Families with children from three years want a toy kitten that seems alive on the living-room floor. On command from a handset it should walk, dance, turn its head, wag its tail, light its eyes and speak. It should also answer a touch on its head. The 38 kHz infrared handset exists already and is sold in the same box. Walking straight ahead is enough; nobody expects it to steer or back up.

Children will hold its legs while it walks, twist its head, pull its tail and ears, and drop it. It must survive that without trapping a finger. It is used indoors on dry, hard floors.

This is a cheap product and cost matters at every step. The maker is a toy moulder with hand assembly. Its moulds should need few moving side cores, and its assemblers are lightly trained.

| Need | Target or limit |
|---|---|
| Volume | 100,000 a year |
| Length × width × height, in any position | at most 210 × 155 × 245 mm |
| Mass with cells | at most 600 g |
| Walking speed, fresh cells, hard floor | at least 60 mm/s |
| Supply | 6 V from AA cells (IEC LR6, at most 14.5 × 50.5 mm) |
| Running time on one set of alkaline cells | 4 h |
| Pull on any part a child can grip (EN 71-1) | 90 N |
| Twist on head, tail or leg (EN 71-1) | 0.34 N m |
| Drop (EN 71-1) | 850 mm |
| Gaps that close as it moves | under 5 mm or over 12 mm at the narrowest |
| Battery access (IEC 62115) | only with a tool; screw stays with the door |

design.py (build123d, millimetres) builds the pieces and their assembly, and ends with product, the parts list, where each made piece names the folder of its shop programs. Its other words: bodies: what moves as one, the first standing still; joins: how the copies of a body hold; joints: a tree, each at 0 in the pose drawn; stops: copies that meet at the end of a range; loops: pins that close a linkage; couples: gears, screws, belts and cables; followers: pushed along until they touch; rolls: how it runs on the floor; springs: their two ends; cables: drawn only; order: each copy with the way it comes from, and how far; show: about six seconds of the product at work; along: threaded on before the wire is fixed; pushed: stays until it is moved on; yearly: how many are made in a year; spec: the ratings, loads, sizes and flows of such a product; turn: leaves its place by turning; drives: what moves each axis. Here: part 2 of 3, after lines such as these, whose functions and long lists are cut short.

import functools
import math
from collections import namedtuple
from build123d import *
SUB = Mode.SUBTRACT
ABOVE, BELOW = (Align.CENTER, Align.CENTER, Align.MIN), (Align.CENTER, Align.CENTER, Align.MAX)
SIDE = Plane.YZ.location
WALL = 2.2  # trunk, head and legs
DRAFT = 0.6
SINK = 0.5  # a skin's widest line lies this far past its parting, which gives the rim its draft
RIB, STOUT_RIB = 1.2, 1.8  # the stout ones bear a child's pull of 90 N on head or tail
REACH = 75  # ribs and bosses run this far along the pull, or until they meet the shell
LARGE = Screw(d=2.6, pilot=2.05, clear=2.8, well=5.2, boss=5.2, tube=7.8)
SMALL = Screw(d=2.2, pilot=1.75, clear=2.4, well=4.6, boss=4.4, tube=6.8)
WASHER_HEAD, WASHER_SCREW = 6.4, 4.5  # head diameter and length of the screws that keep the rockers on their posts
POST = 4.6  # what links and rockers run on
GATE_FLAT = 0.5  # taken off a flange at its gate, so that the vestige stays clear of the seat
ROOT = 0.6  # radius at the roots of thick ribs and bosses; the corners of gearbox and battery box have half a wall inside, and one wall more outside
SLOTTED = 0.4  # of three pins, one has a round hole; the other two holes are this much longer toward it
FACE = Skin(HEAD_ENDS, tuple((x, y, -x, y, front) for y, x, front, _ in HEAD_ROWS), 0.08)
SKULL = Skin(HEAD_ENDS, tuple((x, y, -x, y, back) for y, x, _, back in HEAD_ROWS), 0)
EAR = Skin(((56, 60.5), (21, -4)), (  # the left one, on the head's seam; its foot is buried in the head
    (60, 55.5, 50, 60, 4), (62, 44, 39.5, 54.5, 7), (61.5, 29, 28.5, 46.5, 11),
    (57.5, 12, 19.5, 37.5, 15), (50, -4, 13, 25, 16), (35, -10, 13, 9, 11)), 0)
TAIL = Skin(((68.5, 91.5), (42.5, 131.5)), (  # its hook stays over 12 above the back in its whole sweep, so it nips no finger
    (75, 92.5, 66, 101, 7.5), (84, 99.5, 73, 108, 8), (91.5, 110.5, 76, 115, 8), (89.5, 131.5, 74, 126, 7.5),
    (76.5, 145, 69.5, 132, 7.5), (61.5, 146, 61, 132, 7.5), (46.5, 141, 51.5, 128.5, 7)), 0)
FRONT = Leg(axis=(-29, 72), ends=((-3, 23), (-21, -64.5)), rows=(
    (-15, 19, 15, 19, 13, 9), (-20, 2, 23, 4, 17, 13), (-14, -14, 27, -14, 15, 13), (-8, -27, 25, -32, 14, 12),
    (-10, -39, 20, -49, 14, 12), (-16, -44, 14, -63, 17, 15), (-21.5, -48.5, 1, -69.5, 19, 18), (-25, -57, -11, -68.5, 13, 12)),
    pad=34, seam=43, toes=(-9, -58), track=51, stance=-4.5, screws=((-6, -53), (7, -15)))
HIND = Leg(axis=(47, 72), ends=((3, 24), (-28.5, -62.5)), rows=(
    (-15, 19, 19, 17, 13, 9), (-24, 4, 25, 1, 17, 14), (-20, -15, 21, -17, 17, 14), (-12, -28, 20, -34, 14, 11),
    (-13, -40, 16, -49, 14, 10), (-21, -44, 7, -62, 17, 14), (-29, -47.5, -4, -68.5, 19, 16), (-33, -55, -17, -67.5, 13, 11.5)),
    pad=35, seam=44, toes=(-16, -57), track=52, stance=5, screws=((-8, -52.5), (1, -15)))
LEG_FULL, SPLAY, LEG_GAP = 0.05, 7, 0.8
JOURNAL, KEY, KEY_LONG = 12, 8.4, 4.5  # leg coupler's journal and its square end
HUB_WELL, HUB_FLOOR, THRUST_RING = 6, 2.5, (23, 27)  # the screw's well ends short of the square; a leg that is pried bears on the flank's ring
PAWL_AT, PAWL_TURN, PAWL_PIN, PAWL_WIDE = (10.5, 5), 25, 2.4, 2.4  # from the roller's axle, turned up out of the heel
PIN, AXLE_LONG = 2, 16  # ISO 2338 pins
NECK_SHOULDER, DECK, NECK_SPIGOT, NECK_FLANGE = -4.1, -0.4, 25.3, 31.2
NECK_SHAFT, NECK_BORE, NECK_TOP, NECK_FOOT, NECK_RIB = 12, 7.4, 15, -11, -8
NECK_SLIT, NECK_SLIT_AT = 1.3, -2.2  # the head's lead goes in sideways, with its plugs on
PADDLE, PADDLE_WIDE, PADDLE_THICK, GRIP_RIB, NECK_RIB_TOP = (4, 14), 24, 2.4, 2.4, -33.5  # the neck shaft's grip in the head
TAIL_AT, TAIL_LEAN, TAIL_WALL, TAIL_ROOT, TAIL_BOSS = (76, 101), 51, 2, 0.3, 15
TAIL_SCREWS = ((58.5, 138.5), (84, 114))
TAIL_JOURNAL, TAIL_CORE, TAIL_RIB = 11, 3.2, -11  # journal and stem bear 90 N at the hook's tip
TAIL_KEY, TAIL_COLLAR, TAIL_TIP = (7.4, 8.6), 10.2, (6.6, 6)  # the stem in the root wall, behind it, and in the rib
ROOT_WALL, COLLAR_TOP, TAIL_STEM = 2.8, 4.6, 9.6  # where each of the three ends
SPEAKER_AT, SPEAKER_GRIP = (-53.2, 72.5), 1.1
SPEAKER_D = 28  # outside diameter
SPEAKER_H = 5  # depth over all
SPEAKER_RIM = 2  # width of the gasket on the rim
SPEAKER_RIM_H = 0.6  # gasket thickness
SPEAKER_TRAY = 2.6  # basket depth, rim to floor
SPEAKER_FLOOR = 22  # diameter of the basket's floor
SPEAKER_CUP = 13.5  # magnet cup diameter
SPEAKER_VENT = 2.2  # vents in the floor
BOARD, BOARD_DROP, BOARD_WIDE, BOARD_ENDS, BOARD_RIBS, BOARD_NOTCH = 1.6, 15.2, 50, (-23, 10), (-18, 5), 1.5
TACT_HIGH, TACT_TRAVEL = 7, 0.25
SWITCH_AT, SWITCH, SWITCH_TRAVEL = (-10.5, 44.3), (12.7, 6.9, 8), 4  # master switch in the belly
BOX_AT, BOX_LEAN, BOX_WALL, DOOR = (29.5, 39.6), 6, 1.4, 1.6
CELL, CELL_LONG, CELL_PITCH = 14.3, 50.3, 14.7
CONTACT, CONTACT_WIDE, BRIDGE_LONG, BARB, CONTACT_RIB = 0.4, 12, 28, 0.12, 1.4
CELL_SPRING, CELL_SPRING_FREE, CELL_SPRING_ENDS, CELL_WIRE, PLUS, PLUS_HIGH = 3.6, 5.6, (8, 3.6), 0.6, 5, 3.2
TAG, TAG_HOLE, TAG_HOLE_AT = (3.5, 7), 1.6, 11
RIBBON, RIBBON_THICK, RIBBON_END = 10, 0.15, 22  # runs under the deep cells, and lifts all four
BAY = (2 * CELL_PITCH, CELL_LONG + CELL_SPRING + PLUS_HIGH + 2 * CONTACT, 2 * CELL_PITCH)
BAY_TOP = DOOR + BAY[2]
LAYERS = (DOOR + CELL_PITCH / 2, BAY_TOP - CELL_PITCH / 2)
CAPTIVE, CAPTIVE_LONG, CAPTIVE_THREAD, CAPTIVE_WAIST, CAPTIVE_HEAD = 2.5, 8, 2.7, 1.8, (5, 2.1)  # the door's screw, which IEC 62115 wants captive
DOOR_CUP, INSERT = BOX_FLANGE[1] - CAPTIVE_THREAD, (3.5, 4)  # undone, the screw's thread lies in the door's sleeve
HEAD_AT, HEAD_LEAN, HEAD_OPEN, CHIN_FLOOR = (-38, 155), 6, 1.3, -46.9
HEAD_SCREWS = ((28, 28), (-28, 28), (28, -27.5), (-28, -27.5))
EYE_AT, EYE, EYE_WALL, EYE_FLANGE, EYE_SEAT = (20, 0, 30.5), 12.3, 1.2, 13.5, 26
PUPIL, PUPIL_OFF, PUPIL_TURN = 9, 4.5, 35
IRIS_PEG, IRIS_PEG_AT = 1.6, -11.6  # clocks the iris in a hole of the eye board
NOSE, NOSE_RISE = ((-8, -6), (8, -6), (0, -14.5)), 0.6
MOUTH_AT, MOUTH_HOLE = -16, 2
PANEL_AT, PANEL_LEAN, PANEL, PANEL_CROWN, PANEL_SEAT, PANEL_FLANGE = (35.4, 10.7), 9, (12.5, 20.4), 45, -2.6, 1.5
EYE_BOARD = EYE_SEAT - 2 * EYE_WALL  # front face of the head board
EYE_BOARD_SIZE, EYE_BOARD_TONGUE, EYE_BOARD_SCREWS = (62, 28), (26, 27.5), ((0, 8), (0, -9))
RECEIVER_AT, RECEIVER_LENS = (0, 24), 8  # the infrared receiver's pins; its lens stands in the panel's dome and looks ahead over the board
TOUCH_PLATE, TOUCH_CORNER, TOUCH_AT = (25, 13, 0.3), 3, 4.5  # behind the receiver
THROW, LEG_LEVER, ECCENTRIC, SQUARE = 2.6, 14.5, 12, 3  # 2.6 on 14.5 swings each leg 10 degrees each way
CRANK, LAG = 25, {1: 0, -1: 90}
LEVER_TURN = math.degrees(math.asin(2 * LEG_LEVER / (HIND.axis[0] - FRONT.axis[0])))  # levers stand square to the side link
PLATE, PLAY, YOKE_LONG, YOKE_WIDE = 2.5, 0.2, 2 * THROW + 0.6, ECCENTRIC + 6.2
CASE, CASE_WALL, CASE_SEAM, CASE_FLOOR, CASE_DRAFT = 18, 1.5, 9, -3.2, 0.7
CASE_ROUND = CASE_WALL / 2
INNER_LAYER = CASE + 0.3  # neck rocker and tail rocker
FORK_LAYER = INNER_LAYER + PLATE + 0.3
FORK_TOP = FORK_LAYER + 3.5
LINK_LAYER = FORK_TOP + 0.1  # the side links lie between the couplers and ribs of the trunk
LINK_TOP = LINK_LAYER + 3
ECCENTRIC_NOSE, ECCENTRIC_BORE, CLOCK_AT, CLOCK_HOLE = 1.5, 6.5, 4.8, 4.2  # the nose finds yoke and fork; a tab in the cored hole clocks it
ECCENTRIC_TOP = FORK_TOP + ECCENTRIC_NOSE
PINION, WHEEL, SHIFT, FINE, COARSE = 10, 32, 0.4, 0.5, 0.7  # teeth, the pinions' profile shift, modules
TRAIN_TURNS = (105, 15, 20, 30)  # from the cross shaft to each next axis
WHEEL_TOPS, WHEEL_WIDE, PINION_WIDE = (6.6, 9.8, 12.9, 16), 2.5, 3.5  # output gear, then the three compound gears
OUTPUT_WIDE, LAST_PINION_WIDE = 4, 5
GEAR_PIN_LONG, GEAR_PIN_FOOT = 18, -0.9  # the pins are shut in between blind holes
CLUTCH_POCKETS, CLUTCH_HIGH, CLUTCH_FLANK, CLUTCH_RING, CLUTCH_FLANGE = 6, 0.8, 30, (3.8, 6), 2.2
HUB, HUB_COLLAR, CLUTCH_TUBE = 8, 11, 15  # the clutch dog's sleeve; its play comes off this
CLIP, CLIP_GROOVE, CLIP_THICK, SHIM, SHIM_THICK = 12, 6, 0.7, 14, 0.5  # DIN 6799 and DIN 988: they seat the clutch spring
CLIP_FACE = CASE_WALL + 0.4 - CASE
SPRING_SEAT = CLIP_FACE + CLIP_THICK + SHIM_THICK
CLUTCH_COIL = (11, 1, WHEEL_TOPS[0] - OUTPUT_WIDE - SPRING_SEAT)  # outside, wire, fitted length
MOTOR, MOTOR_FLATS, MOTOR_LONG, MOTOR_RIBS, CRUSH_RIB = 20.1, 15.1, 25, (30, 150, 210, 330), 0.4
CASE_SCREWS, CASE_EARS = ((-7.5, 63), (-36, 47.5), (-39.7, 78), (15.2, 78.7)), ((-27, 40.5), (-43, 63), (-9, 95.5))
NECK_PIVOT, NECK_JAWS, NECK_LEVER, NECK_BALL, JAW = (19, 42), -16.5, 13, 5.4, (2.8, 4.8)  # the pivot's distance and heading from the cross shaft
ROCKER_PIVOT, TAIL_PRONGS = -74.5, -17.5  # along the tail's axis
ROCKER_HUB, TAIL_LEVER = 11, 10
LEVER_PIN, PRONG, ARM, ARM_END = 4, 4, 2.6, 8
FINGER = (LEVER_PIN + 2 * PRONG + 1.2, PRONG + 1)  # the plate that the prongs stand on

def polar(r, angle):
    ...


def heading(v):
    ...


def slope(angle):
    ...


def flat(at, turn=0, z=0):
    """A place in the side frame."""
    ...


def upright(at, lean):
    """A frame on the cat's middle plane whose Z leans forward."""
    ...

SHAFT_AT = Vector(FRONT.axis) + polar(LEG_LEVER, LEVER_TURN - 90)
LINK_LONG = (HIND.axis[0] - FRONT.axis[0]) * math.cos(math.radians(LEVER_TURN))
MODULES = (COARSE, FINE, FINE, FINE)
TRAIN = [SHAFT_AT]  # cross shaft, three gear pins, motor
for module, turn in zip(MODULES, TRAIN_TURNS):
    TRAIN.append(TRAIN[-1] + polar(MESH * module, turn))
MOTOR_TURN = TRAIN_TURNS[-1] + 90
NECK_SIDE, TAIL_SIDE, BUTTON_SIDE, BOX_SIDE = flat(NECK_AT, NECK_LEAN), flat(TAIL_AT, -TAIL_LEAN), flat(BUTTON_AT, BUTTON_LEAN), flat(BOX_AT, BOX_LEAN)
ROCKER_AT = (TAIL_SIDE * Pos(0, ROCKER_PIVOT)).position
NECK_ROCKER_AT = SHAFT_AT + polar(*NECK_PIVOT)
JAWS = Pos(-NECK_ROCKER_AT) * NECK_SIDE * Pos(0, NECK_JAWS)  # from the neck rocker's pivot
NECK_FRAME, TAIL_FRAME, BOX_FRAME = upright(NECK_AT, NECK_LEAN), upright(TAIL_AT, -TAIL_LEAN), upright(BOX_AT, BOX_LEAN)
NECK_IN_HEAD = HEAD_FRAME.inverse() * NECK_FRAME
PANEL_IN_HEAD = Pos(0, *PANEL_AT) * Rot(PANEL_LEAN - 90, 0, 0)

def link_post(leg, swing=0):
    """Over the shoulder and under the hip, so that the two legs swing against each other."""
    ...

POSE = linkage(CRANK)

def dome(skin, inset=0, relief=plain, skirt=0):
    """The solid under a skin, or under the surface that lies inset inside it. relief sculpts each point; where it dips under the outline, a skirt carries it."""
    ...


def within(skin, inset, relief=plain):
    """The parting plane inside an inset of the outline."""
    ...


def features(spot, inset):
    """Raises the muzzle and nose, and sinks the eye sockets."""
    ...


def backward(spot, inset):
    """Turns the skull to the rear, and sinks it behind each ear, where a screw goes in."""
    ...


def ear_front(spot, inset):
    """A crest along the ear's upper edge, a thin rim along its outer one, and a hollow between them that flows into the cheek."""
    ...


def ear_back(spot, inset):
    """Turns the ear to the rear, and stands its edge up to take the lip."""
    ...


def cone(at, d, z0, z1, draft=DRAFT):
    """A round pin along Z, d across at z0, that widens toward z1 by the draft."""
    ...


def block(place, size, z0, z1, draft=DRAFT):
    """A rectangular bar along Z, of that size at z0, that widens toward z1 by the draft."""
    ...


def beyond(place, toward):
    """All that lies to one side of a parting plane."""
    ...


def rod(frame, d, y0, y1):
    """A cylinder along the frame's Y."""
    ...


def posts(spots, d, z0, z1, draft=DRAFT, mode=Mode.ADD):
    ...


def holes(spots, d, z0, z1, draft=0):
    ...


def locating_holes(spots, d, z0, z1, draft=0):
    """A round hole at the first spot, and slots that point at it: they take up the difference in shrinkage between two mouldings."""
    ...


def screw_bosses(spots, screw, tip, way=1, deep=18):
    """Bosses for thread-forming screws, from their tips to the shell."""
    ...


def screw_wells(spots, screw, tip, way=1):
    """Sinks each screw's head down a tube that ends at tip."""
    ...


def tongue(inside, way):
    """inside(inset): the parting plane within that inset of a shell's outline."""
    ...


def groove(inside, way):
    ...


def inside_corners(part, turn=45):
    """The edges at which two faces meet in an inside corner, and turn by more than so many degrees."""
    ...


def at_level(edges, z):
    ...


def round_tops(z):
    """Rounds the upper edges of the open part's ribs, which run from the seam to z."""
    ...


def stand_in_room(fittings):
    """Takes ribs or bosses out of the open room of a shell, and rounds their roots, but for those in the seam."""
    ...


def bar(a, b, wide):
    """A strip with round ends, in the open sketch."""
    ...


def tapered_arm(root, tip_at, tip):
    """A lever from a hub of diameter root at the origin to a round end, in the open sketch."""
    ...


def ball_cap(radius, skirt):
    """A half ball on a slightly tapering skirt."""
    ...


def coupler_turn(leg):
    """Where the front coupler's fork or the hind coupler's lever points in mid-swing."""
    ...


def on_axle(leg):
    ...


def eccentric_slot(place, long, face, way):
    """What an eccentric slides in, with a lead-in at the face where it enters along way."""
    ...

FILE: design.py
def coupler_hub(leg, link_posts):
    """Journal, square end, screw well and the side link's posts on the open part's lever."""
    face = leg.pad + LEG_GAP
    posts([(0, 0)], JOURNAL, face - 1, FORK_TOP)
    posts([(0, 0)], JOURNAL, face - 1, face, -3)
    add(block(Pos(), (KEY, KEY), face + KEY_LONG, face))
    lead_in = cone((0, 0), JOURNAL, face, face + KEY_LONG - 1, 0) + cone((0, 0), JOURNAL, face + KEY_LONG - 1, face + KEY_LONG, -45)
    add(lead_in + cone((0, 0), 80, 0, face, 0), mode=Mode.INTERSECT)
    holes([(0, 0)], HUB_WELL, face - HUB_FLOOR, 0, DRAFT)
    holes([(0, 0)], LARGE.clear, 0, REACH)
    posts(link_posts, POST, FORK_TOP, LINK_TOP - 0.3, 0)
    posts(link_posts, POST, LINK_TOP - 0.3, LINK_TOP, -45)
    holes(link_posts, 1.8, FORK_TOP + 1, 0, DRAFT)  # coring


def make_front_coupler():
    """Its fork, along X, rides on the eccentric. It has a post for either side's link, so one piece serves both."""
    reach, back, tip = LEG_LEVER + THROW + 3, ECCENTRIC / 2 + 5, ECCENTRIC / 2 + 3
    ends = [polar(LEG_LEVER, k * (180 - 2 * LEVER_TURN)) for k in (1, -1)]
    with BuildPart() as coupler:
        with BuildSketch(Plane.XY.offset(FORK_LAYER)):
            Circle(JOURNAL / 2 + 2.5)
            with Locations((LEG_LEVER - THROW, 0)):
                Circle(back)
            Polygon(*((x, k * y) for k, x, y in ((-1, LEG_LEVER - THROW, back), (-1, reach, tip), (1, reach, tip), (1, LEG_LEVER - THROW, back))), align=None)
            with Locations((reach + 15, 0)):
                Rectangle(30, 30, mode=SUB)
            chamfer(vertices().group_by(Axis.X)[-1], 0.7)
            for end in ends:
                bar((0, 0), end, 8)
        extrude(amount=FORK_TOP - FORK_LAYER)
        add(eccentric_slot(Pos(LEG_LEVER - THROW + 10, 0), 20, FORK_LAYER, 1), mode=SUB)
        coupler_hub(FRONT, ends)
    return coupler.part


def make_hind_coupler():
    """Its lever, along X, carries the side link's post."""
    with BuildPart() as coupler:
        with BuildSketch(Plane.XY.offset(FORK_LAYER)):
            Circle(JOURNAL / 2 + 2.5)
            bar((0, 0), (LEG_LEVER, 0), 8)
        extrude(amount=FORK_TOP - FORK_LAYER)
        coupler_hub(HIND, [(LEG_LEVER, 0)])
    return coupler.part


def make_side_link():
    """Joins the two couplers of one side. Its rib faces inward, and keeps it from buckling before the clutch slips."""
    wide, eyes = 7, [(0, 0), (LINK_LONG, 0)]
    with BuildPart() as link:
        with BuildSketch():
            bar(*eyes, wide)
            with Locations(eyes):
                Circle(POST / 2 + 2.2)
            fillet(vertices().filter_by(lambda v: abs(abs(v.Y) - wide / 2) < 0.01), 4)
            with Locations(eyes):
                Circle((POST + PLAY) / 2, mode=SUB)
        extrude(amount=LINK_TOP - LINK_LAYER)
        with BuildSketch():
            bar((8, 0), (LINK_LONG - 8, 0), 2)
        extrude(amount=-2.2)
    return link.part


# ================================================================ head
def nose_outline():
    with BuildSketch() as nose:
        Polygon(*NOSE[::-1], align=None)
        fillet(vertices(), 1.5)
    return nose.sketch


def mouth_outline():
    with BuildSketch() as mouth:
        for side in (1, -1):
            SlotArc(Edge.make_three_point_arc((side * 1.6, MOUTH_AT - 1.3), (side * 7, MOUTH_AT - 4.3), (side * 14, MOUTH_AT - 4.5)), 0.9)
    return mouth.sketch


def eye_rooms():
    """Ball seat and flange room of both eyes."""
    x, y, z = EYE_AT
    room = ball_cap(EYE + 0.08, 8) + cone((0, 0), 2 * EYE_FLANGE + 0.4, EYE_SEAT - z, -20)
    return [room.moved(Pos(side * x, y, z) * Rot(0, 0, 90 - side * 90)) for side in (1, -1)]


def oval(grow, z0, z1, draft=1):
    """The panel's outline, grown by so much at z0, that widens toward z1 by the draft."""
    with BuildPart() as prism:
        for z in (z0, z1):
            with BuildSketch(Plane.XY.offset(z)):
                Ellipse(*(half + grow + abs(z - z0) * slope(draft) for half in PANEL))
        loft()
    return prism.part


def panel_room():
    return oval(-0.07, PANEL_SEAT - 2, 30, 3.6).moved(PANEL_IN_HEAD)


def head_mouth(inset=0):
    """The flat over the collar."""
    return block(NECK_IN_HEAD, (70, 70), HEAD_OPEN - 10, HEAD_OPEN + inset, 0)


def neck_notch():
    """Lets the neck shaft through the head's floor."""
    return block(NECK_IN_HEAD, (NECK_SHAFT + 0.2, NECK_SHAFT + 0.4), HEAD_OPEN - 1, PADDLE[0] + 3, 0)


def both_ears(left):
    return [left, left.mirror(Plane.YZ)]


def head_outline(inset):
    left, right = both_ears(within(EAR, inset))
    return within(FACE, inset) + [left, -right]


def ear_fronts(inset=0):
    return both_ears(dome(EAR, inset, ear_front, 6 + inset))


def ear_backs(inset=0):
    return both_ears(dome(EAR, inset, ear_back))


def behind_face(past=0):
    """What the face leaves to the skull: all behind the seam but for the floors of the ears' hollows."""
    return beyond(Pos(0, 0, -past), -1) - both_ears(Solid.extrude(within(EAR, WALL + 0.6).moved(Pos(0, 0, 1)), (0, 0, -12)))


def paddle_section(grow=0):
    """Across the neck shaft's paddle, in the neck's YZ: its edges are bevelled to draw from either mould."""
    low, high, half = PADDLE[0] - grow, PADDLE[1] + grow, PADDLE_THICK / 2 + grow
    return [(0, low), (half, low + 0.4), (half, high - 0.4), (0, high), (-half, high - 0.4), (-half, low + 0.4)]


def paddle_face(way):
    """Two corners of the paddle's front (-1) or back (1), as (Y, Z) in the head."""
    return [tuple((NECK_IN_HEAD * Pos(0, way * (PADDLE_THICK / 2 + 0.04), h)).position)[1:] for h in (PADDLE[0] + 0.1, PADDLE[1] + 0.1)]


def neck_ribs(low, z, draft=0.55):
    """Either side of the neck shaft, from low up past its paddle."""
    with BuildPart() as ribs:
        add([block(Pos(x * ((NECK_SHAFT + GRIP_RIB) / 2 + 0.3), (low + NECK_RIB_TOP) / 2), (GRIP_RIB, NECK_RIB_TOP - low), 0, z, draft) for x in (1, -1)])
        round_tops(z)
    return ribs.part


def paddle_notch(way, grow):
    """From the seam to one face of the paddle, across both ribs."""
    (low, z0), (high, z1) = paddle_face(way)
    top, bottom = ((NECK_IN_HEAD * Pos(0, 0, h)).position.Y for h in PADDLE[::-1])
    with BuildPart() as notch:
        with BuildSketch(Plane.YZ):
            rise = (z1 - z0) / (high - low)
            Polygon((bottom - grow, -1), (top + grow, -1), *((y, z0 + rise * (y - low)) for y in (top + grow, bottom - grow)), align=None)
        extrude(amount=PADDLE_WIDE / 2, both=True)
    return notch.part


def make_face_shell():
    eyes = [(x * EYE_AT[0], EYE_AT[1]) for x in (1, -1)]
    with BuildPart() as fittings:
        posts(eyes, 2 * EYE + 3.2, EYE_SEAT, REACH, 0.8)
        holes(eyes, 2 * EYE + 0.6, EYE_SEAT, REACH, -0.8)
        screw_bosses(HEAD_SCREWS, LARGE, 0, deep=8)
        screw_bosses(EYE_BOARD_SCREWS, SMALL, EYE_BOARD)
        add(block(Pos(0, CHIN_FLOOR - 5), (70, 10), 0, REACH))
        add(block(Pos(0, 35), (2 * PANEL[0] + 6, 20), 0, REACH) & beyond(PANEL_IN_HEAD * Pos(0, 0, PANEL_SEAT + 0.03), 1))  # the panel's seat
    with BuildPart() as room:
        add([hollow - behind_face(SINK / 2) for hollow in (dome(FACE, WALL, features), *ear_fronts(WALL))])
        add(fittings.part, mode=SUB)
        stand_in_room(neck_ribs(-58, REACH))
        flange_room = oval(PANEL_FLANGE + 0.2, PANEL_SEAT - 3, PANEL_SEAT + 0.03).moved(PANEL_IN_HEAD * Pos(0, -0.1))
        add(flange_room - beyond(Pos(0, 0, PANEL_AT[1] + 8), -1))  # for the tip of the panel's flange
    with BuildPart() as shell:
        add([dome(FACE, 0, features), *ear_fronts()])
        add(behind_face(), mode=SUB)
        add(extrude(nose_outline().moved(Pos(0, 0, 40)), 25, mode=Mode.PRIVATE) & dome(FACE, -NOSE_RISE, features))
        add(extrude(mouth_outline().moved(Pos(0, 0, 40)), 25, mode=Mode.PRIVATE) - dome(FACE, 0.4, features), mode=SUB)
        add(room.part, mode=SUB)
        add(tongue(head_outline, -1) - head_mouth(3.2))
        add([*eye_rooms(), panel_room(), head_mouth(), neck_notch(), paddle_notch(-1, 0.05)], mode=SUB)
        holes([(0, MOUTH_AT)], MOUTH_HOLE, 45, REACH)
    return shell.part


def make_skull_shell():
    with BuildPart() as pads:  # reach over the seam to press the neck shaft's paddle
        add(neck_ribs(-47, 5, 0))
        add(paddle_notch(1, -0.3), mode=Mode.INTERSECT)
    with BuildPart() as room:
        add([dome(SKULL, WALL, backward), *ear_backs(WALL)])
        add(head_mouth(WALL), mode=SUB)
        stand_in_room(neck_ribs(-50, -REACH))
        stand_in_room([cone(at, LARGE.tube, 0, -REACH) for at in HEAD_SCREWS])
    with BuildPart() as shell:
        add([dome(SKULL, 0, backward), *ear_backs()])
        fillet(inside_corners(shell.part, 20).filter_by_position(Axis.Z, -REACH, -WALL), WALL / 2)  # behind the ears' roots
        add(beyond(Pos(), 1), mode=SUB)
        add(room.part, mode=SUB)
        add(groove(head_outline, -1) - head_mouth(2.9), mode=SUB)
        add(pads.part)
        add([panel_room(), head_mouth(), neck_notch()], mode=SUB)
        screw_wells(HEAD_SCREWS, LARGE, 0, -1)
    return shell.part


def eye_cup(radius, skirt):
    with BuildPart() as cup:
        add(ball_cap(radius, skirt))
        posts([(0, 0)], 2 * EYE_FLANGE, -skirt, EYE_WALL - skirt, 0)
        add(ball_cap(radius - EYE_WALL, skirt + 1), mode=SUB)
    return cup.part


def make_eye_lens():
    return eye_cup(EYE, EYE_AT[2] - EYE_SEAT + EYE_WALL)


def make_iris():
    with BuildPart() as iris:
        add(eye_cup(EYE - EYE_WALL - 0.1, EYE_AT[2] - EYE_BOARD))
        holes([(PUPIL_OFF, 0)], PUPIL, 0, EYE)
        posts([(IRIS_PEG_AT, 0)], IRIS_PEG, EYE_BOARD - EYE_AT[2], EYE_BOARD - BOARD - EYE_AT[2], 0)
    return iris.part


def panel_crown(inset):
    return Solid.make_sphere(PANEL_CROWN - inset).moved(Pos(0, 0, -math.sqrt(PANEL_CROWN**2 - PANEL[1] ** 2)) * Rot(0, 90, 0))


def make_panel():
    """Infrared window and touch pad; the tips of its oval lie on Z = 0."""
    with BuildPart() as panel:
        add(oval(0, PANEL_SEAT - 1.2, 9, -1))
        add(panel_crown(0), mode=Mode.INTERSECT)
        add(oval(PANEL_FLANGE, PANEL_SEAT - 1.2, PANEL_SEAT, -1) - block(Pos(0, 29.3), (40, 40), -9, 0, 0))  # the flange ends short of the head's seam
        add(block(Pos(0, GATE_FLAT - PANEL[1] - PANEL_FLANGE - 2), (20, 4), PANEL_SEAT - 1.2, 0), mode=SUB)
        add(oval(-1.4, PANEL_SEAT - 2, 9, -1) & panel_crown(1.5), mode=SUB)
    return panel.part


def make_touch_plate():
    with BuildPart() as plate:
        with BuildSketch():
            RectangleRounded(*TOUCH_PLATE[:2], TOUCH_CORNER)
        extrude(amount=TOUCH_PLATE[2])
    return plate.part


def make_neck_shaft():
    """Z along the neck from the collar's centre; the head's lead runs in its bore."""
    with BuildPart() as shaft:
        posts([(0, 0)], NECK_SHAFT + 5, DECK + 0.05, DECK + 1.45, 0)  # carries the head on the deck; open behind, where the skull slides on
        add(block(Pos(0, 11.5), (20, 20), -2, 2, 0), mode=SUB)
        posts([(0, 0)], NECK_SHAFT, NECK_FOOT, NECK_TOP, 0)
        with BuildSketch(Plane.XY.offset(NECK_RIB - ARM)):
            tapered_arm(NECK_SHAFT + 4, (NECK_LEVER, 0), ARM_END)
        extrude(amount=ARM)
        posts([(NECK_LEVER, 0)], LEVER_PIN, NECK_RIB - ARM, NECK_JAWS, 0)
        with Locations((NECK_LEVER, 0, NECK_JAWS)):
            Sphere(NECK_BALL / 2)
        with BuildSketch(Plane.YZ):
            Polygon(*paddle_section(), align=None)
        extrude(amount=PADDLE_WIDE / 2, both=True)
        holes([(0, 0)], NECK_BORE, NECK_TOP, NECK_FOOT, DRAFT)
        add(block(Pos(NECK_SLIT_AT, 2) * Rot(-90, 0, 0), (NECK_SLIT, 40), 0, NECK_SHAFT), mode=SUB)
    return shaft.part


# ================================================================ tail
def tail_notches():
    """For the lever's stem: in the root wall, round its collar, and in the rib."""
    key, tip = (block(TAIL_SIDE * Pos(0, (y0 + y1) / 2), (size[1] + 0.1, y1 - y0), -1, size[0] / 2 + 0.05, 0)
                for size, y0, y1 in ((TAIL_KEY, -1, ROOT_WALL + 0.2), (TAIL_TIP, ROOT_WALL, TAIL_STEM + 0.4)))
    return [key & rod(TAIL_SIDE, TAIL_COLLAR + 0.2, -2, TAIL_STEM), rod(TAIL_SIDE, TAIL_COLLAR + 0.2, ROOT_WALL - 0.1, COLLAR_TOP + 0.2), tip]


def past_root(inset):
    return block(TAIL_SIDE * Pos(0, TAIL_ROOT + inset) * Rot(-DRAFT, 0, 0) * Pos(0, -15), (26, 30), -5, 15, 0)


def tail_half(right):
    with BuildPart() as fittings:
        add(block(TAIL_SIDE * Pos(0, TAIL_STEM - 1.3), (24, 2.4), 0, 15))  # holds the stem's tip
        if right:
            posts(TAIL_SCREWS, SMALL.tube, 0, 15)
        else:
            screw_bosses(TAIL_SCREWS, SMALL, 0)
    with BuildPart() as half:
        add(dome(TAIL))
        add(beyond(Pos(), -1), mode=SUB)
        add(past_root(0), mode=SUB)
        add(dome(TAIL, TAIL_WALL) - past_root(ROOT_WALL - TAIL_ROOT) - fittings.part, mode=SUB)
        add(tail_notches(), mode=SUB)
        if right:
            screw_wells(TAIL_SCREWS, SMALL, 0)
            mirror(about=Plane.XY, mode=Mode.REPLACE)
    return half.part


def make_left_tail():
    return tail_half(right=False)


def make_right_tail():
    return tail_half(right=True)

def make_tail_lever():
    """Z along the tail's axis from its root."""
    with BuildPart() as lever:
        add([block(Pos(), TAIL_KEY, 0, ROOT_WALL, 0), block(Pos(), TAIL_TIP, ROOT_WALL, TAIL_STEM, 0)])
        posts([(0, 0)], TAIL_COLLAR, 0, TAIL_STEM, 0, Mode.INTERSECT)
        posts([(0, 0)], TAIL_COLLAR, ROOT_WALL, COLLAR_TOP, 0)
        posts([(0, 0)], TAIL_JOURNAL, TAIL_RIB, TAIL_ROOT - 0.05, 0)
        with BuildSketch(Plane.XY.offset(TAIL_RIB - ARM)):
            tapered_arm(TAIL_JOURNAL + 3.6, (-TAIL_LEVER, 0), ARM_END)
        extrude(amount=ARM)
        posts([(-TAIL_LEVER, 0)], LEVER_PIN, TAIL_RIB - ARM, TAIL_PRONGS - 2.5, 0)
        holes([(0, 0)], TAIL_CORE, TAIL_STEM, TAIL_RIB - ARM, DRAFT)
    return lever.part


def yoke(pivot):
    """Where a rocker that is drawn about this pivot rides on its eccentric."""
    return flat(SHAFT_AT - pivot, heading(SHAFT_AT - pivot))


def rocker_plate(pivot, finger):
    """Hub, yoke and the arm to the finger, in the open sketch."""
    tapered_arm(ROCKER_HUB + 0.6, yoke(pivot).position, 8)
    tapered_arm(ROCKER_HUB + 0.6, (finger * Pos(0, -1.5)).position, 7)
    with Locations(yoke(pivot)):
        SlotCenterToCenter(YOKE_LONG, YOKE_WIDE)


def make_tail_rocker():
    """Drawn about its pivot: one arm rides on the right eccentric, the other wags the tail lever."""
    finger = Rot(0, 0, -TAIL_LEAN) * Pos(0, TAIL_PRONGS - ROCKER_PIVOT)
    prongs, tips = [(finger * Pos(x * (LEVER_PIN + PLAY + PRONG) / 2, 0)).position for x in (1, -1)], 4.5 - TAIL_LEVER
    with BuildPart() as rocker:
        with BuildSketch(Plane.XY.offset(-INNER_LAYER)):
            rocker_plate(ROCKER_AT, finger)
            with Locations(finger):
                SlotOverall(*FINGER)
        extrude(amount=-PLATE)
        add(eccentric_slot(yoke(ROCKER_AT), YOKE_LONG, -INNER_LAYER, -1), mode=SUB)
        posts([(0, 0)], ROCKER_HUB, -INNER_LAYER, -FORK_LAYER - PLATE + 0.1, 0)
        holes([(0, 0)], POST + 0.3, 0, -REACH)
        holes([(0, 0)], WASHER_HEAD + 0.6, 0, -FORK_LAYER + 0.9)
        posts(prongs, PRONG, tips - 1, -INNER_LAYER)
        posts(prongs, PRONG, tips - 1, tips, -45)
    return rocker.part


def make_neck_rocker():
    """A bell crank, drawn about its pivot: its yoke rides on the left eccentric, and its jaws hold the neck shaft's ball."""
    gap, tips = NECK_BALL + PLAY, NECK_LEVER - 3.5
    with BuildPart() as rocker:
        with BuildSketch(Plane.XY.offset(INNER_LAYER)):
            rocker_plate(NECK_ROCKER_AT, JAWS)
            with Locations(JAWS):
                RectangleRounded(gap + 2 * JAW[0] + 1, JAW[1] + 0.6, 0.8)
        extrude(amount=PLATE)
        add(eccentric_slot(yoke(NECK_ROCKER_AT), YOKE_LONG, INNER_LAYER, 1), mode=SUB)
        holes([(0, 0)], POST + PLAY, 0, REACH)
        add([block(JAWS * Pos(x * (gap + JAW[0]) / 2, 0), JAW, tips, INNER_LAYER) for x in (1, -1)])
        chamfer(rocker.edges().group_by(Axis.Z)[0], 0.9)
    return rocker.part


# ================================================================ gearbox
def tooth_outline(module, teeth):
    """Involute teeth of 20 degrees, the first along X; pinions are shifted against undercut, and long wheel teeth outlast the play."""
    shift = SHIFT if teeth == PINION else 0
    base = module * teeth / 2 * math.cos(math.radians(20))
    root, tip = module * (teeth / 2 - 1.25 + shift), module * (teeth / 2 + (1.3 if shift else 1.2))

    def involute(r):
        angle = math.acos(min(base / r, 1))
        return math.tan(angle) - angle

    def half(r):
        return math.degrees((math.pi / 2 + 2 * shift * slope(20)) / teeth + involute(module * teeth / 2) - involute(r))

    low = max(base, root + 0.3 * module)
    radii, edges = (low, (low + tip) / 2, tip), []
    for k in range(teeth):
        turn = k * 360 / teeth
        rising, falling = ([polar(r, turn + way * half(r)) for r in radii[::-way]] for way in (-1, 1))
        start, end, after = polar(root, turn - half(low)), polar(root, turn + half(low)), polar(root, turn + 360 / teeth - half(low))
        edges += [Edge.make_line(start, rising[0]), Edge.make_three_point_arc(*rising), Edge.make_line(rising[2], falling[0]),
                  Edge.make_three_point_arc(*falling), Edge.make_line(falling[2], end), Edge.make_line(end, after)]
    return Face(Wire(edges))


def teeth(module, count, z0, z1):
    extrude(tooth_outline(module, count).moved(Pos(0, 0, z0)), z1 - z0, dir=(0, 0, 1))


def compound_gear(module, wide):
    """The wheel's outer face lies on Z = 0 and the pinion hangs under it."""
    with BuildPart() as gear:
        teeth(FINE, WHEEL, -WHEEL_WIDE, 0)
        teeth(module, PINION, -WHEEL_WIDE - wide, -WHEEL_WIDE)
        holes([(0, 0)], PIN + 0.1, 1, -10)
    return gear.part


def make_idler_gear():
    return compound_gear(FINE, PINION_WIDE)


def make_third_gear():
    return compound_gear(COARSE, LAST_PINION_WIDE)


def make_motor_pinion():
    with BuildPart() as pinion:
        teeth(FINE, PINION, -PINION_WIDE, 0)
        holes([(0, 0)], PIN - 0.04, 1, -10)
    return pinion.part


def clutch_ramps(count, grow=0):
    """Face teeth on Z = 0, the first along Y."""
    inner, outer = CLUTCH_RING[0] - grow, CLUTCH_RING[1] - 0.3 + grow
    with BuildPart() as ramps:
        with BuildSketch(Plane.YZ.offset(inner)):
            Trapezoid(3.4 + 4 * grow, CLUTCH_HIGH + grow, CLUTCH_FLANK, align=(Align.CENTER, Align.MIN))
        extrude(amount=outer - inner)
    return [ramps.part.moved(Rot(0, 0, 90 + k * 360 / count)) for k in range(count)]


def make_output_gear():
    """Turns and slides on the clutch dog's sleeve; the spring holds the pockets of its face at Z = 0 on the dog's ramps."""
    with BuildPart() as gear:
        teeth(COARSE, WHEEL, 0, OUTPUT_WIDE)
        add(clutch_ramps(CLUTCH_POCKETS, 0.05), mode=SUB)
        holes([(0, 0)], HUB + PLAY / 2, -1, 10)
        add(cone((0, 0), 17.6, OUTPUT_WIDE - 1.5, 10, 0) - cone((0, 0), CLUTCH_COIL[0] + 1.4, 0, 11, 0), mode=SUB)  # thins the web round the spring's seat
    return gear.part


def make_clutch_dog():
    """A sleeve through the whole gearbox, on the square shaft. Its flange and the clip in its groove take the spring's thrust between them.
    The output gear rides off its ramps at 0.12 to 0.18 N m; nothing has to slide on the square for that, so it slips dry too."""
    sleeve, face = HUB - PLAY / 2, WHEEL_TOPS[0]
    with BuildPart() as dog:
        posts([(0, 0)], sleeve, -INNER_LAYER, INNER_LAYER, 0)
        chamfer(dog.edges().filter_by(GeomType.CIRCLE), 0.3)
        add(cone((0, 0), 2 * HUB, CLIP_FACE, CLIP_FACE + CLIP_THICK + 0.05, 0) - cone((0, 0), CLIP_GROOVE, -REACH, 0, 0), mode=SUB)
        posts([(0, 0)], 2 * CLUTCH_RING[1], face, face + CLUTCH_FLANGE, 0)
        add([ramp.moved(Pos(0, 0, face) * Rot(180, 0, 0)) for ramp in clutch_ramps(2)])
        posts([(0, 0)], HUB_COLLAR, CASE - CASE_WALL - 1.6, CASE - CASE_WALL - 0.15, 0)
        for side, lag in LAG.items():  # a tab for each eccentric
            ends = side * (INNER_LAYER - 1), side * (INNER_LAYER + 1.5)
            add(cone(polar(CLOCK_AT, -lag), CLOCK_HOLE - PLAY, *ends, 0) & cone((0, 0), sleeve - 0.1, *ends, 0))
        add(block(Pos(), (SQUARE + 0.08, SQUARE + 0.08), -REACH, REACH, 0), mode=SUB)
    return dog.part


def coil(outer, wire, long):
    with BuildPart() as spring:
        Cylinder(outer / 2, long, align=ABOVE)
        Cylinder(outer / 2 - wire, long, align=ABOVE, mode=SUB)
    return spring.part


def make_clutch_spring():
    return coil(*CLUTCH_COIL)


def make_eccentric():
    """Pressed on the square shaft until it meets the clutch dog, which it does only with the dog's tab in its hole."""
    bore = (SQUARE - 0.08, SQUARE - 0.08)
    with BuildPart() as eccentric:
        posts([(THROW, 0)], ECCENTRIC, 0, ECCENTRIC_TOP - INNER_LAYER, 0)
        chamfer(eccentric.edges().group_by(Axis.Z)[-1], ECCENTRIC_NOSE + 0.5)
        holes([(CLOCK_AT, 0)], CLOCK_HOLE, ECCENTRIC_BORE - 0.5, 0, DRAFT)
        add([block(Pos(), bore, -1, ECCENTRIC_BORE, 0), block(Pos(), bore, 0.35, -0.05, 45)], mode=SUB)
    return eccentric.part


SHAFT_END = INNER_LAYER + ECCENTRIC_BORE - 0.1


def make_cross_shaft():
    with BuildPart() as shaft:
        Box(SQUARE, SQUARE, 2 * SHAFT_END)
    return shaft.part


def motor_pocket(grow, z0, z1, draft):
    size = MOTOR + 2 * grow
    return cone(TRAIN[4], size, z0, z1, draft) & block(flat(TRAIN[4], MOTOR_TURN), (size + 4, MOTOR_FLATS + 2 * grow), z0, z1, draft)


def rounded_cup(lobes, floor, grow):
    """Lobes on one floor, with the waists between them and the floor's edge rounded."""
    with BuildPart() as cup:
        add(lobes)
        if len(lobes) > 1:
            fillet(inside_corners(cup.part, 20), CASE_ROUND)
        fillet(at_level(cup.edges(), floor), CASE_ROUND + grow)
    return cup.part


def gear_chamber(grow, floor, past=0, motor_floor=None):
    """Follows the wheels and the motor from their floors to the seam; grow 0 is the inside."""
    end, motor_floor = CASE_SEAM + math.copysign(past, CASE_SEAM - floor), motor_floor or floor

    def grown(z, deepest):
        return grow + (CASE_SEAM - deepest - abs(CASE_SEAM - z)) * slope(CASE_DRAFT)

    wheels = [cone(at, module * (WHEEL + 2) + 1.4 + 2 * grown(floor, CASE_FLOOR), floor, end, CASE_DRAFT) for at, module in zip(TRAIN, MODULES)]
    motor = motor_pocket(0.03 + grown(motor_floor, CASE_SEAM - MOTOR_LONG), motor_floor, end, CASE_DRAFT)
    if motor_floor == floor:
        return rounded_cup([*wheels, motor], floor, grow)
    return rounded_cup(wheels, floor, grow) + rounded_cup([motor], motor_floor, grow - 0.2)  # less, to clear the motor's end cap


def case_right_body(grow, past=0):
    """Gear chamber, motor pocket and clutch tube."""
    floor, tube_floor = CASE_FLOOR + CASE_WALL - grow, CASE_WALL - CASE - grow
    with BuildPart() as body:
        add(gear_chamber(grow, floor, past, CASE_SEAM - MOTOR_LONG - 0.05 - grow))
        add(rounded_cup([cone(SHAFT_AT, CLUTCH_TUBE + 2 * grow, tube_floor, 0, CASE_DRAFT)], tube_floor, grow))
        fillet(at_level(inside_corners(body.part), floor).sort_by(SortBy.LENGTH)[-1], CASE_ROUND)
    return body.part


def lugs(spots, d, z0, z1):
    """Eyes outside the gearbox, each on a web to its nearest wheel; they taper from the seam at z0."""
    for at in spots:
        with BuildSketch(Plane.XY.offset(z0)) as outline:
            bar(at, min(TRAIN, key=lambda axis: (axis - Vector(at)).length), d)
        extrude(outline.sketch, z1 - z0, taper=1)


def make_right_case():
    tops = [top - WHEEL_WIDE - wide - 0.15 for top, wide in zip(WHEEL_TOPS[1:], (LAST_PINION_WIDE, PINION_WIDE, PINION_WIDE))]
    with BuildPart() as grips:  # crush ribs, whose crests hold the motor's can from end to end
        add([block(flat(TRAIN[4], MOTOR_TURN + turn) * Pos(MOTOR / 2 + 0.5, 0), (1, CRUSH_RIB), CASE_SEAM - 0.2, CASE_SEAM - MOTOR_LONG - 0.5) for turn in MOTOR_RIBS])
        holes([TRAIN[4]], MOTOR, CASE_SEAM, -REACH)
        holes([TRAIN[4]], MOTOR - 0.1, CASE_SEAM - 1.2, CASE_SEAM, 30)
    with BuildPart() as case:
        add(case_right_body(CASE_WALL))
        lugs(CASE_SCREWS, SMALL.boss + 0.2, CASE_SEAM, CASE_SEAM - 6.5)
        lugs(CASE_EARS, 5.2, CASE_SEAM, CASE_SEAM - 2)
        posts(CASE_EARS, 4.6, 0.05, CASE_SEAM - 2)
        add([cone(at, 3.05, z0, z1, -1) for at in CASE_EARS for z0, z1 in ((0.05, -2.75), (CASE_SEAM, CASE_SEAM + 2.8))])  # pegs into the trunk's posts
        add(case_right_body(0, 1), mode=SUB)
        add(grips.part)
        for at, top in zip(TRAIN[1:4], tops):
            posts([at], 4.15, top, CASE_FLOOR + 1)
        fillet(at_level(inside_corners(case.part), CASE_FLOOR + CASE_WALL), ROOT)
        holes(TRAIN[1:4], PIN - 0.02, GEAR_PIN_FOOT, GEAR_PIN_FOOT + 2.8)  # grips the pin's foot; the cover holds its other end
        holes(TRAIN[1:4], PIN - 0.02, GEAR_PIN_FOOT + 2.8, CASE, DRAFT)
        holes(CASE_SCREWS, SMALL.pilot - 0.05, CASE_SEAM - 5.5, CASE, DRAFT)
        holes([SHAFT_AT], HUB + PLAY / 2, -REACH, 0)
        holes([TRAIN[4]], 6.3, -REACH, 0)
        add([block(flat(TRAIN[4], MOTOR_TURN) * Pos(x * MOTOR * 0.33, 0), (2.4, 4), -REACH, 0, 0) for x in (1, -1)], mode=SUB)  # the motor's tags
    return case.part


def make_left_case():
    with BuildPart() as case:
        add(gear_chamber(CASE_WALL, CASE))
        lugs(CASE_SCREWS, SMALL.boss + 0.2, CASE_SEAM, CASE_SEAM + 2)
        posts([NECK_ROCKER_AT], POST - 0.07, INNER_LAYER + PLATE + 0.2, CASE_SEAM + 3)
        add(gear_chamber(0, CASE - CASE_WALL, 1), mode=SUB)
        for at, top in zip(TRAIN[1::2], WHEEL_TOPS[1::2]):
            posts([at], 3.95, top + 0.15, CASE - 1)
        fillet(at_level(inside_corners(case.part), CASE - CASE_WALL).sort_by(Axis.X)[0], ROOT)  # the tall boss
        cheeks = flat(TRAIN[2], TRAIN_TURNS[1])  # beside the middle pin's slot, since the next wheel leaves no room for a boss round it
        add([block(cheeks * Pos(0, y * (PIN + RIB + 0.2) / 2), (PIN + SLOTTED, RIB), WHEEL_TOPS[2] + 0.15, CASE - 1) for y in (1, -1)])
        add([block(flat(TRAIN[4], MOTOR_TURN) * Pos(x * 7.6, 0), (6, RIB), CASE_SEAM + 0.05, CASE - 1) for x in (1, -1)])  # hold the motor down
        holes([NECK_ROCKER_AT], SMALL.pilot - 0.05, CASE - CASE_WALL - 0.5, REACH, DRAFT)
        locating_holes(TRAIN[1:4], PIN + 0.03, GEAR_PIN_FOOT + GEAR_PIN_LONG + 0.1, CASE_SEAM)
        holes([TRAIN[4]], PIN + 1.2, CASE_SEAM, REACH)  # the motor's shaft runs clear
        holes([SHAFT_AT], HUB + PLAY / 2, CASE_SEAM, REACH)
        holes(CASE_SCREWS, SMALL.clear + 0.2, CASE_SEAM, CASE_SEAM + 3)  # wide, since the gear pins locate the cover
    return case.part


# ================================================================ circuit boards
def main_board_outline():
    """Corners, about the power button's switch; the notches take the trunk's guide ribs."""
    half, (front, rear) = BOARD_WIDE / 2, BOARD_ENDS
    edge = [(half, front)]
    for y in BOARD_RIBS:
        edge += [(half, y - 0.9), (half - BOARD_NOTCH, y - 0.9), (half - BOARD_NOTCH, y + 0.9), (half, y + 0.9)]
    edge.append((half, rear))
    return edge + [(-x, y) for x, y in edge[::-1]]


def eye_board_outline():
    (wide, high), (tongue_wide, top) = EYE_BOARD_SIZE, EYE_BOARD_TONGUE
    edge = [(wide / 2 - 4, -high / 2), (wide / 2, 4 - high / 2), (wide / 2, high / 2 - 6), (wide / 2 - 6, high / 2),
            (tongue_wide / 2 + 4, high / 2 + 4), (tongue_wide / 2, top)]
    return edge + [(-x, y) for x, y in edge[::-1]]


TACT_PINS = [(x, y) for x in (-3.25, 3.25) for y in (-2.25, 2.25)]
# JST top-entry sockets, which all hang on their board's underside
# body: length over the end pins' span, width and height; off: its middle from the pins; mated: height with the plug in
Series = namedtuple("Series", "name pitch body off mated hole")
PH = Series("PH", pitch=2, body=(3.9, 4.5, 6), off=-0.55, mated=8, hole=0.75)
ZH = Series("ZH", pitch=1.5, body=(3, 3.5, 4.5), off=-0.45, mated=5.6, hole=0.73)
Plug = namedtuple("Plug", "x y poles series", defaults=(PH,))
PLUGS = {"head": Plug(2.5, -19.5, 5), "speaker": Plug(14, -19.5, 2, ZH), "motor": Plug(15, -9.5, 2), "battery": Plug(0, 6.5, 4), "switch": Plug(13, 6.5, 3)}
EYE_PLUG, TOUCH_PAD, RECEIVER_PITCH = Plug(0, -1, 5), (-9, 19), 2.54
EYE_FRAMES = [Pos(side * EYE_AT[0], *EYE_AT[1:]) * Rot(0, 0, 90 - side * (90 - PUPIL_TURN)) for side in (1, -1)]
IRIS_PEG_HOLES = [tuple((eye * Pos(IRIS_PEG_AT, 0)).position)[:2] for eye in EYE_FRAMES]
LED_PINS = [(side * EYE_AT[0] + x, EYE_AT[1]) for side in (1, -1) for x in (-1.27, 1.27)]


def pins_of(x, y, poles, pitch):
    return [(x + (k - (poles - 1) / 2) * pitch, y) for k in range(poles)]


def socket_holes(*plugs):
    for x, y, poles, series in plugs:
        holes(pins_of(x, y, poles, series.pitch), series.hole, 0, BOARD)


def make_main_board():
    with BuildPart() as board:
        with BuildSketch():
            Polygon(*main_board_outline(), align=None)
            fillet(vertices(), 0.5)
        extrude(amount=BOARD)
        holes(TACT_PINS, 1.1, 0, BOARD)
        socket_holes(*PLUGS.values())
    return board.part


def make_eye_board():
    with BuildPart() as board:
        with BuildSketch():
            Polygon(*eye_board_outline(), align=None)
            fillet(vertices(), 1)
        extrude(amount=BOARD)
        holes(EYE_BOARD_SCREWS, SMALL.clear, 0, BOARD)
        holes(IRIS_PEG_HOLES, IRIS_PEG + 0.2, 0, BOARD)
        holes([*LED_PINS, *pins_of(*RECEIVER_AT, 3, RECEIVER_PITCH)], 0.9, 0, BOARD)
        socket_holes(EYE_PLUG)
    return board.part


# ================================================================ bought parts
def make_tapping_screw(d, long, head=None):
    """Pan head, or a washer head of that diameter, with a cross recess."""
    rim, high = (head or 1.9 * d) / 2, 1.5 if head else 0.83 * d
    crown = [(rim, 0.5), (0.9 * d, 0.5), (0.6 * d, high)] if head else [(rim, 0.58 * high), (0.66 * rim, high)]
    with BuildPart() as screw:
        with BuildSketch(Plane.XZ):
            Polygon((0, -long), (0.1 * d, -long), (d / 2, 0.8 * d - long), (d / 2, 0), (rim, 0), *crown, (0, high), align=None)
        revolve(axis=Axis.Z)
        add([block(Rot(0, 0, turn), (d, 0.5), high - 0.9, high + 1, 0) for turn in (0, 90)], mode=SUB)
    return screw.part


def make_door_screw():
    """Pan head, waisted up to its thread."""
    (head, high), r, waist, start = CAPTIVE_HEAD, CAPTIVE / 2, CAPTIVE_WAIST / 2, CAPTIVE_THREAD - CAPTIVE_LONG
    with BuildPart() as screw:
        with BuildSketch(Plane.XZ):
            Polygon((0, -CAPTIVE_LONG), (r, -CAPTIVE_LONG), (r, start), (waist, start), (waist, 0), (head / 2, 0), (head / 2, 0.6 * high),
                    (head / 3, high), (0, high), align=None)
        revolve(axis=Axis.Z)
        add([block(Rot(0, 0, turn), (CAPTIVE, 0.5), high - 1.2, high + 1, 0) for turn in (0, 90)], mode=SUB)
    return screw.part


def make_insert():
    with BuildPart() as insert:
        Cylinder(INSERT[0] / 2, INSERT[1], align=BELOW)
        Cylinder(CAPTIVE / 2, INSERT[1], align=BELOW, mode=SUB)
    return insert.part


def make_clutch_clip():
    with BuildPart() as clip:
        with BuildSketch():
            Circle(CLIP / 2)
            Circle(CLIP_GROOVE / 2, mode=SUB)
            Polygon((0, -2.7), (1.5, -2.7), (CLIP / 2, -4), (CLIP / 2, 4), (1.5, 2.7), (0, 2.7), align=None, mode=SUB)
        extrude(amount=CLIP_THICK)
    return clip.part


def make_clutch_washer():
    with BuildPart() as washer:
        Cylinder(SHIM / 2, SHIM_THICK, align=ABOVE)
        Cylinder(HUB / 2 + 0.03, SHIM_THICK, align=ABOVE, mode=SUB)
    return washer.part


def contact_plate(long, plus_at=None, tag=False):
    """A barbed plate along X, with the boss for a cell's plus and a solder tag at +X if it has them."""
    barbs = [(x * (long / 2 - 3), y * (CONTACT_WIDE / 2 + BARB - 1)) for x in (1, -1) for y in (1, -1)]
    with BuildPart() as plate:
        with BuildSketch():
            RectangleRounded(long, CONTACT_WIDE, 1)
            with Locations(barbs + ([] if tag else [(x * (long / 2 + BARB - 1), 0) for x in (1, -1)])):
                Circle(1)
            if tag:
                with Locations((long / 2, 0)):
                    RectangleRounded(2 * TAG[1], TAG[0], 1)
                with Locations((TAG_HOLE_AT, 0)):
                    Circle(TAG_HOLE / 2, mode=SUB)
        extrude(amount=CONTACT)
        if plus_at:
            posts([plus_at], PLUS, CONTACT + PLUS_HIGH, CONTACT, 15)
            holes([plus_at], PLUS - 1.5 * CONTACT, PLUS_HIGH, 0, 15)
    return plate.part


def make_bridge_contact():
    return contact_plate(BRIDGE_LONG, (CELL_PITCH / 2, 0))


def make_plus_contact():
    return contact_plate(CONTACT_WIDE, (0, 0), tag=True)


def make_minus_contact():
    return contact_plate(CONTACT_WIDE, tag=True)


def make_cell_spring():
    foot, tip = (d / 2 for d in CELL_SPRING_ENDS)
    with BuildPart() as spring:
        with BuildSketch(Plane.XZ):
            Polygon((foot - CELL_WIRE, 0), (foot, 0), (tip, CELL_SPRING), (tip - CELL_WIRE, CELL_SPRING), align=None)
        revolve(axis=Axis.Z)
    return spring.part


def make_ribbon():
    """In the battery box's frame: stuck to the left wall, round the deep cells, and back over the outer ones."""
    half = BAY[0] / 2
    with BuildPart() as ribbon:
        with BuildSketch(Plane.XZ):
            with Locations((0, (DOOR + BAY_TOP) / 2)):
                RectangleRounded(2 * half, BAY[2], 3)
                RectangleRounded(2 * (half - RIBBON_THICK), BAY[2] - 2 * RIBBON_THICK, 3 - RIBBON_THICK, mode=SUB)
            with Locations((RIBBON_END - half, sum(LAYERS) / 2)):
                Rectangle(half, BAY[2], align=(Align.MIN, Align.MAX), mode=SUB)
        extrude(amount=RIBBON / 2, both=True)
    return ribbon.part


def housing(poles, series, z0, z1, less=0):
    return block(Pos(0, series.off), ((poles - 1) * series.pitch + series.body[0] - less, series.body[1] - less), z0, z1, 0)


def make_socket(poles, series=PH):
    """Stands on Z = 0; the slot in one wall takes the plug's key."""
    wall, high = series.off + series.body[1] / 2, series.body[2]
    with BuildPart() as socket:
        add(housing(poles, series, 0, high))
        add([housing(poles, series, 1.6, series.mated, 1), block(Pos(0, wall - 0.2), (1.2, 1), 2.4, series.mated, 0)], mode=SUB)
        add([block(Pos(*at), (0.5, 0.5), -3.4, high - 1, 0) for at in pins_of(0, 0, poles, series.pitch)])
    return socket.part


def make_plug(poles, series=PH):
    wall, high = series.off + series.body[1] / 2, series.body[2]
    with BuildPart() as plug:
        add([housing(poles, series, 1.6, high, 0.96), block(Pos(0, wall - 0.4), (1, 0.8), 2.6, high, 0), housing(poles, series, high, series.mated)])
        holes(pins_of(0, 0, poles, series.pitch), 0.65 * series.pitch, 0, series.mated)
    return plug.part


def make_receiver():
    """About its pins, on the back of a board that starts at Z = 0; its leads are bent square."""
    with BuildPart() as receiver:
        add(block(Pos(0, RECEIVER_LENS - 1), (5, 6.9), -2.8, 0, 0))
        with Locations((0, RECEIVER_LENS)):
            Sphere(2)
        for x, _ in pins_of(0, 0, 3, RECEIVER_PITCH):
            add([block(Pos(x, 0), (0.5, 0.3), -1.5, BOARD + 1, 0), block(Pos(x, 2), (0.5, 4.3), -1.5, -1.2, 0)])
    return receiver.part


def make_pin(long):
    with BuildPart() as pin:
        Cylinder(PIN / 2, long, align=ABOVE)
        chamfer(pin.edges().filter_by(GeomType.CIRCLE), 0.2)
    return pin.part


def make_cell():
    with BuildPart() as cell:
        Cylinder(CELL / 2, CELL_LONG - 1.2, align=ABOVE)
        chamfer(cell.edges().filter_by(GeomType.CIRCLE), 0.4)
        Cylinder(2.55, CELL_LONG, align=ABOVE)
    return cell.part


def make_motor():
    with BuildPart() as motor:
        for shrink, z0, z1 in ((0, 0, 5 - MOTOR_LONG), (0.5, 5 - MOTOR_LONG, -MOTOR_LONG)):  # can and end cap
            add(cone((0, 0), MOTOR - 2 * shrink, z0, z1, 0) & block(Pos(), (30, MOTOR_FLATS - 2 * shrink), z0, z1, 0))
        fillet(motor.faces().sort_by(Axis.Z)[-1].edges(), 0.9)
        posts([(0, 0)], 6.1, 1.6, -MOTOR_LONG - 1.5, 0)  # bearings
        holes([(0, 0)], PIN + 0.04, 2.6, -2.6)
        add([block(Pos(x * MOTOR * 0.33, 0), (0.4, 2), -MOTOR_LONG, -MOTOR_LONG - 3, 0) for x in (1, -1)])  # tags
    return motor.part


def make_motor_shaft():
    with BuildPart() as shaft:
        posts([(0, 0)], PIN, -2.5, 9, 0)  # knurled under the pinion
        chamfer(shaft.edges().group_by(Axis.Z)[-1], 0.2)
    return shaft.part


def make_speaker_basket():
    a, b, g = SPEAKER_D / 2 - SPEAKER_RIM - 0.8, SPEAKER_FLOOR / 2, -SPEAKER_RIM_H
    with BuildPart() as basket:
        with BuildSketch(Plane.XZ):  # 0.5 mm sheet, pressed to a tray with a flat rim
            with BuildLine():
                Polyline((0, -SPEAKER_TRAY), (b, -SPEAKER_TRAY), (a, g), (SPEAKER_D / 2, g), (SPEAKER_D / 2, g - 0.5),
                         (a + 0.5, g - 0.5), (b + 0.4, -SPEAKER_TRAY - 0.5), (0, -SPEAKER_TRAY - 0.5), close=True)
            make_face()
        revolve(axis=Axis.Z)
        with PolarLocations((SPEAKER_CUP + SPEAKER_FLOOR) / 4, 6):
            Cylinder(SPEAKER_VENT / 2, 100, mode=Mode.SUBTRACT)
        with Locations((0, 0, -SPEAKER_H)):
            Cylinder(SPEAKER_CUP / 2, SPEAKER_H - SPEAKER_TRAY, align=(Align.CENTER, Align.CENTER, Align.MIN))  # the magnet in its cup
        fillet(basket.edges().group_by(Axis.Z)[0], 0.5)
    return basket.part


def make_speaker_cone():
    a, g, c = SPEAKER_D / 2 - SPEAKER_RIM, -SPEAKER_RIM_H, SPEAKER_CUP * 0.36
    roll, low = 0.07 * SPEAKER_D, -SPEAKER_TRAY + 0.6
    with BuildPart() as cone:
        with BuildSketch(Plane.XZ):  # rim, roll, cone and dome: one curve drawn twice, 0.25 mm apart
            with BuildLine():
                for up in (0, 0.25):
                    Line((a - 0.02, g + up), (a - 0.8, g + up))
                    ThreePointArc((a - 0.8, g + up), (a - 0.8 - roll / 2, g + up + 0.1 * roll), (a - 0.8 - roll, g + up))
                    Line((a - 0.8 - roll, g + up), (c, low + up))
                    ThreePointArc((c, low + up), (c / 2, low + up + 0.19 * c), (0, low + up + 0.25 * c))
                Line((a - 0.02, g), (a - 0.02, g + 0.25))
                Line((0, low + 0.25 * c), (0, low + 0.25 * c + 0.25))
            make_face()
        revolve(axis=Axis.Z)
    return cone.part


def make_speaker_gasket():
    with BuildPart() as gasket:
        Cylinder(SPEAKER_D / 2, SPEAKER_RIM_H, align=(Align.CENTER, Align.CENTER, Align.MAX))
        Cylinder(SPEAKER_D / 2 - SPEAKER_RIM, SPEAKER_RIM_H, align=(Align.CENTER, Align.CENTER, Align.MAX), mode=Mode.SUBTRACT)
    return gasket.part


def make_speaker_terminals():
    wide = (SPEAKER_FLOOR - SPEAKER_CUP) / 2 - 0.6
    with BuildPart() as terminals:
        with Locations((0, -(SPEAKER_FLOOR + SPEAKER_CUP) / 4, -SPEAKER_TRAY - 0.5)):
            Box(SPEAKER_CUP * 0.38, wide, 0.6, align=(Align.CENTER, Align.CENTER, Align.MAX))
        with Locations([(x * SPEAKER_CUP * 0.1, -(SPEAKER_FLOOR + SPEAKER_CUP) / 4, -SPEAKER_TRAY - 1.1) for x in (-1, 1)]):
            Cylinder(min(wide, SPEAKER_CUP * 0.2) * 0.4, 0.2, align=(Align.CENTER, Align.CENTER, Align.MAX))  # solder
    return terminals.part


def make_switch_body():
    with BuildPart() as body:
        Box(*SWITCH, align=ABOVE)
        with Locations((0, 0, SWITCH[2])):
            Box(4.2 + SWITCH_TRAVEL, 3.2, 2, mode=SUB)
        with GridLocations(4.7, 0, 3, 1):
            Box(1.2, 0.4, 3.2, align=BELOW)
    return body.part


def make_switch_lever():
    with BuildPart() as lever:
        with Locations((-SWITCH_TRAVEL / 2, 0, SWITCH[2] - 0.95)):
            Box(4, 3, 4.95, align=ABOVE)
    return lever.part


def make_tact_body():
    with BuildPart() as body:
        Box(6, 6, 3.5, align=ABOVE)
        holes([(0, 0)], 3.7, 2.2, 4)
        add([block(Pos(*at), (0.6, 0.7), 1.3, -3.5, 0) for at in TACT_PINS])
    return body.part


def make_tact_plunger():
    with BuildPart() as plunger:
        posts([(0, 0)], 3.5, 2.7, TACT_HIGH, 0)
        chamfer(plunger.edges().group_by(Axis.Z)[-1], 0.15)
    return plunger.part


def make_led():
    with BuildPart() as led:
        Cylinder(1.5, 5.16, align=ABOVE)
        fillet(led.edges().group_by(Axis.Z)[-1], 1.4)
        Cylinder(1.9, 1, align=ABOVE)
        with GridLocations(2.54, 0, 2, 1):
            Box(0.5, 0.5, 4, align=BELOW)
    return led.part


# ================================================================ where the pieces stand
SIDES = (1, -1)  # left, right
OVER = Rot(180, 0, 0)


def across(at, turn=0, z=0, side=1):
    """Places a piece of the side frame z from the middle; on the right it is turned over."""
    return SIDE * flat(at, turn, side * z) * Rot(90 - 90 * side, 0, 0)


def spot(frame, *at):
    return list((frame * Pos(*at)).position)


def way(frame, *toward):
    return list((frame * Pos(*toward)).position - frame.position)


def side_name(side):
    return "left" if side > 0 else "right"


class Limb:
    """One of the four legs as it stands."""

    def __init__(self, number, leg, side):
        front = leg is FRONT
        self.number, self.leg, self.side, self.front = number, leg, side, front
        self.name = f"{side_name(side)} {'front' if front else 'hind'}"
        self.joint = f"{side_name(side)} {'shoulder' if front else 'hip'}"
        self.frame = SIDE * flat(leg.axis, leg.stance + POSE[self.joint])
        self.coupler = across(leg.axis, coupler_turn(leg) + POSE[self.joint], 0, side)
        self.post = link_post(leg, POSE[self.joint])
        self.roller = self.frame * flat(on_axle(leg)[0], PAWL_TURN, side * leg.track)
        self.pawl = self.roller * Pos(*PAWL_AT)
        self.outer, self.inner = (f"{self.name.capitalize()} {shell}-1" for shell in ("outer", "inner"))
        self.coupler_copy = f"{'Front' if front else 'Hind'} coupler-{(number + 1) // 2}"
        self.tyres, self.screws = ([f"{piece}-{2 * number - k}" for k in (1, 0)] for piece in ("Tyre", "Leg screw"))

    def screw(self, at, z):
        """A screw that is driven outward."""
        return self.frame * Pos(*at, self.side * z) * Rot(90 + 90 * self.side, 0, 0)


LIMBS = [Limb(k + 1, leg, side) for k, (side, leg) in enumerate((side, leg) for side in SIDES for leg in (FRONT, HIND))]
PAIRS = {side: [limb for limb in LIMBS if limb.side == side] for side in SIDES}

GEAR_TURNS = [CRANK]  # each gear's teeth stand in the gaps of the one before
for turn in TRAIN_TURNS:
    GEAR_TURNS.append(turn + 180 + 180 / PINION - (GEAR_TURNS[-1] - turn) * WHEEL / PINION)
NECK = NECK_FRAME * Rot(0, 0, POSE["neck"])
HEAD = NECK * NECK_IN_HEAD.inverse()
EYES = [HEAD * eye for eye in EYE_FRAMES]
HEAD_BOARD = HEAD * Pos(0, 0, EYE_BOARD - BOARD)
TOUCH = HEAD * PANEL_IN_HEAD * Pos(0, TOUCH_AT, PANEL_SEAT - 1.2 - TOUCH_PLATE[2])
TAIL_LEVER_FRAME = TAIL_FRAME * Rot(0, 0, POSE["tail"])
TAIL_HALVES = TAIL_LEVER_FRAME * TAIL_FRAME.inverse() * SIDE
MOTOR_FRAME, CLUTCH_SEAT = across(TRAIN[4], MOTOR_TURN, CASE_SEAM), across(SHAFT_AT, CRANK, SPRING_SEAT)
SPEAKER_FRAME, SWITCH_FRAME = upright(SPEAKER_AT, 90), upright(SWITCH_AT, 180) * Rot(0, 0, 180)
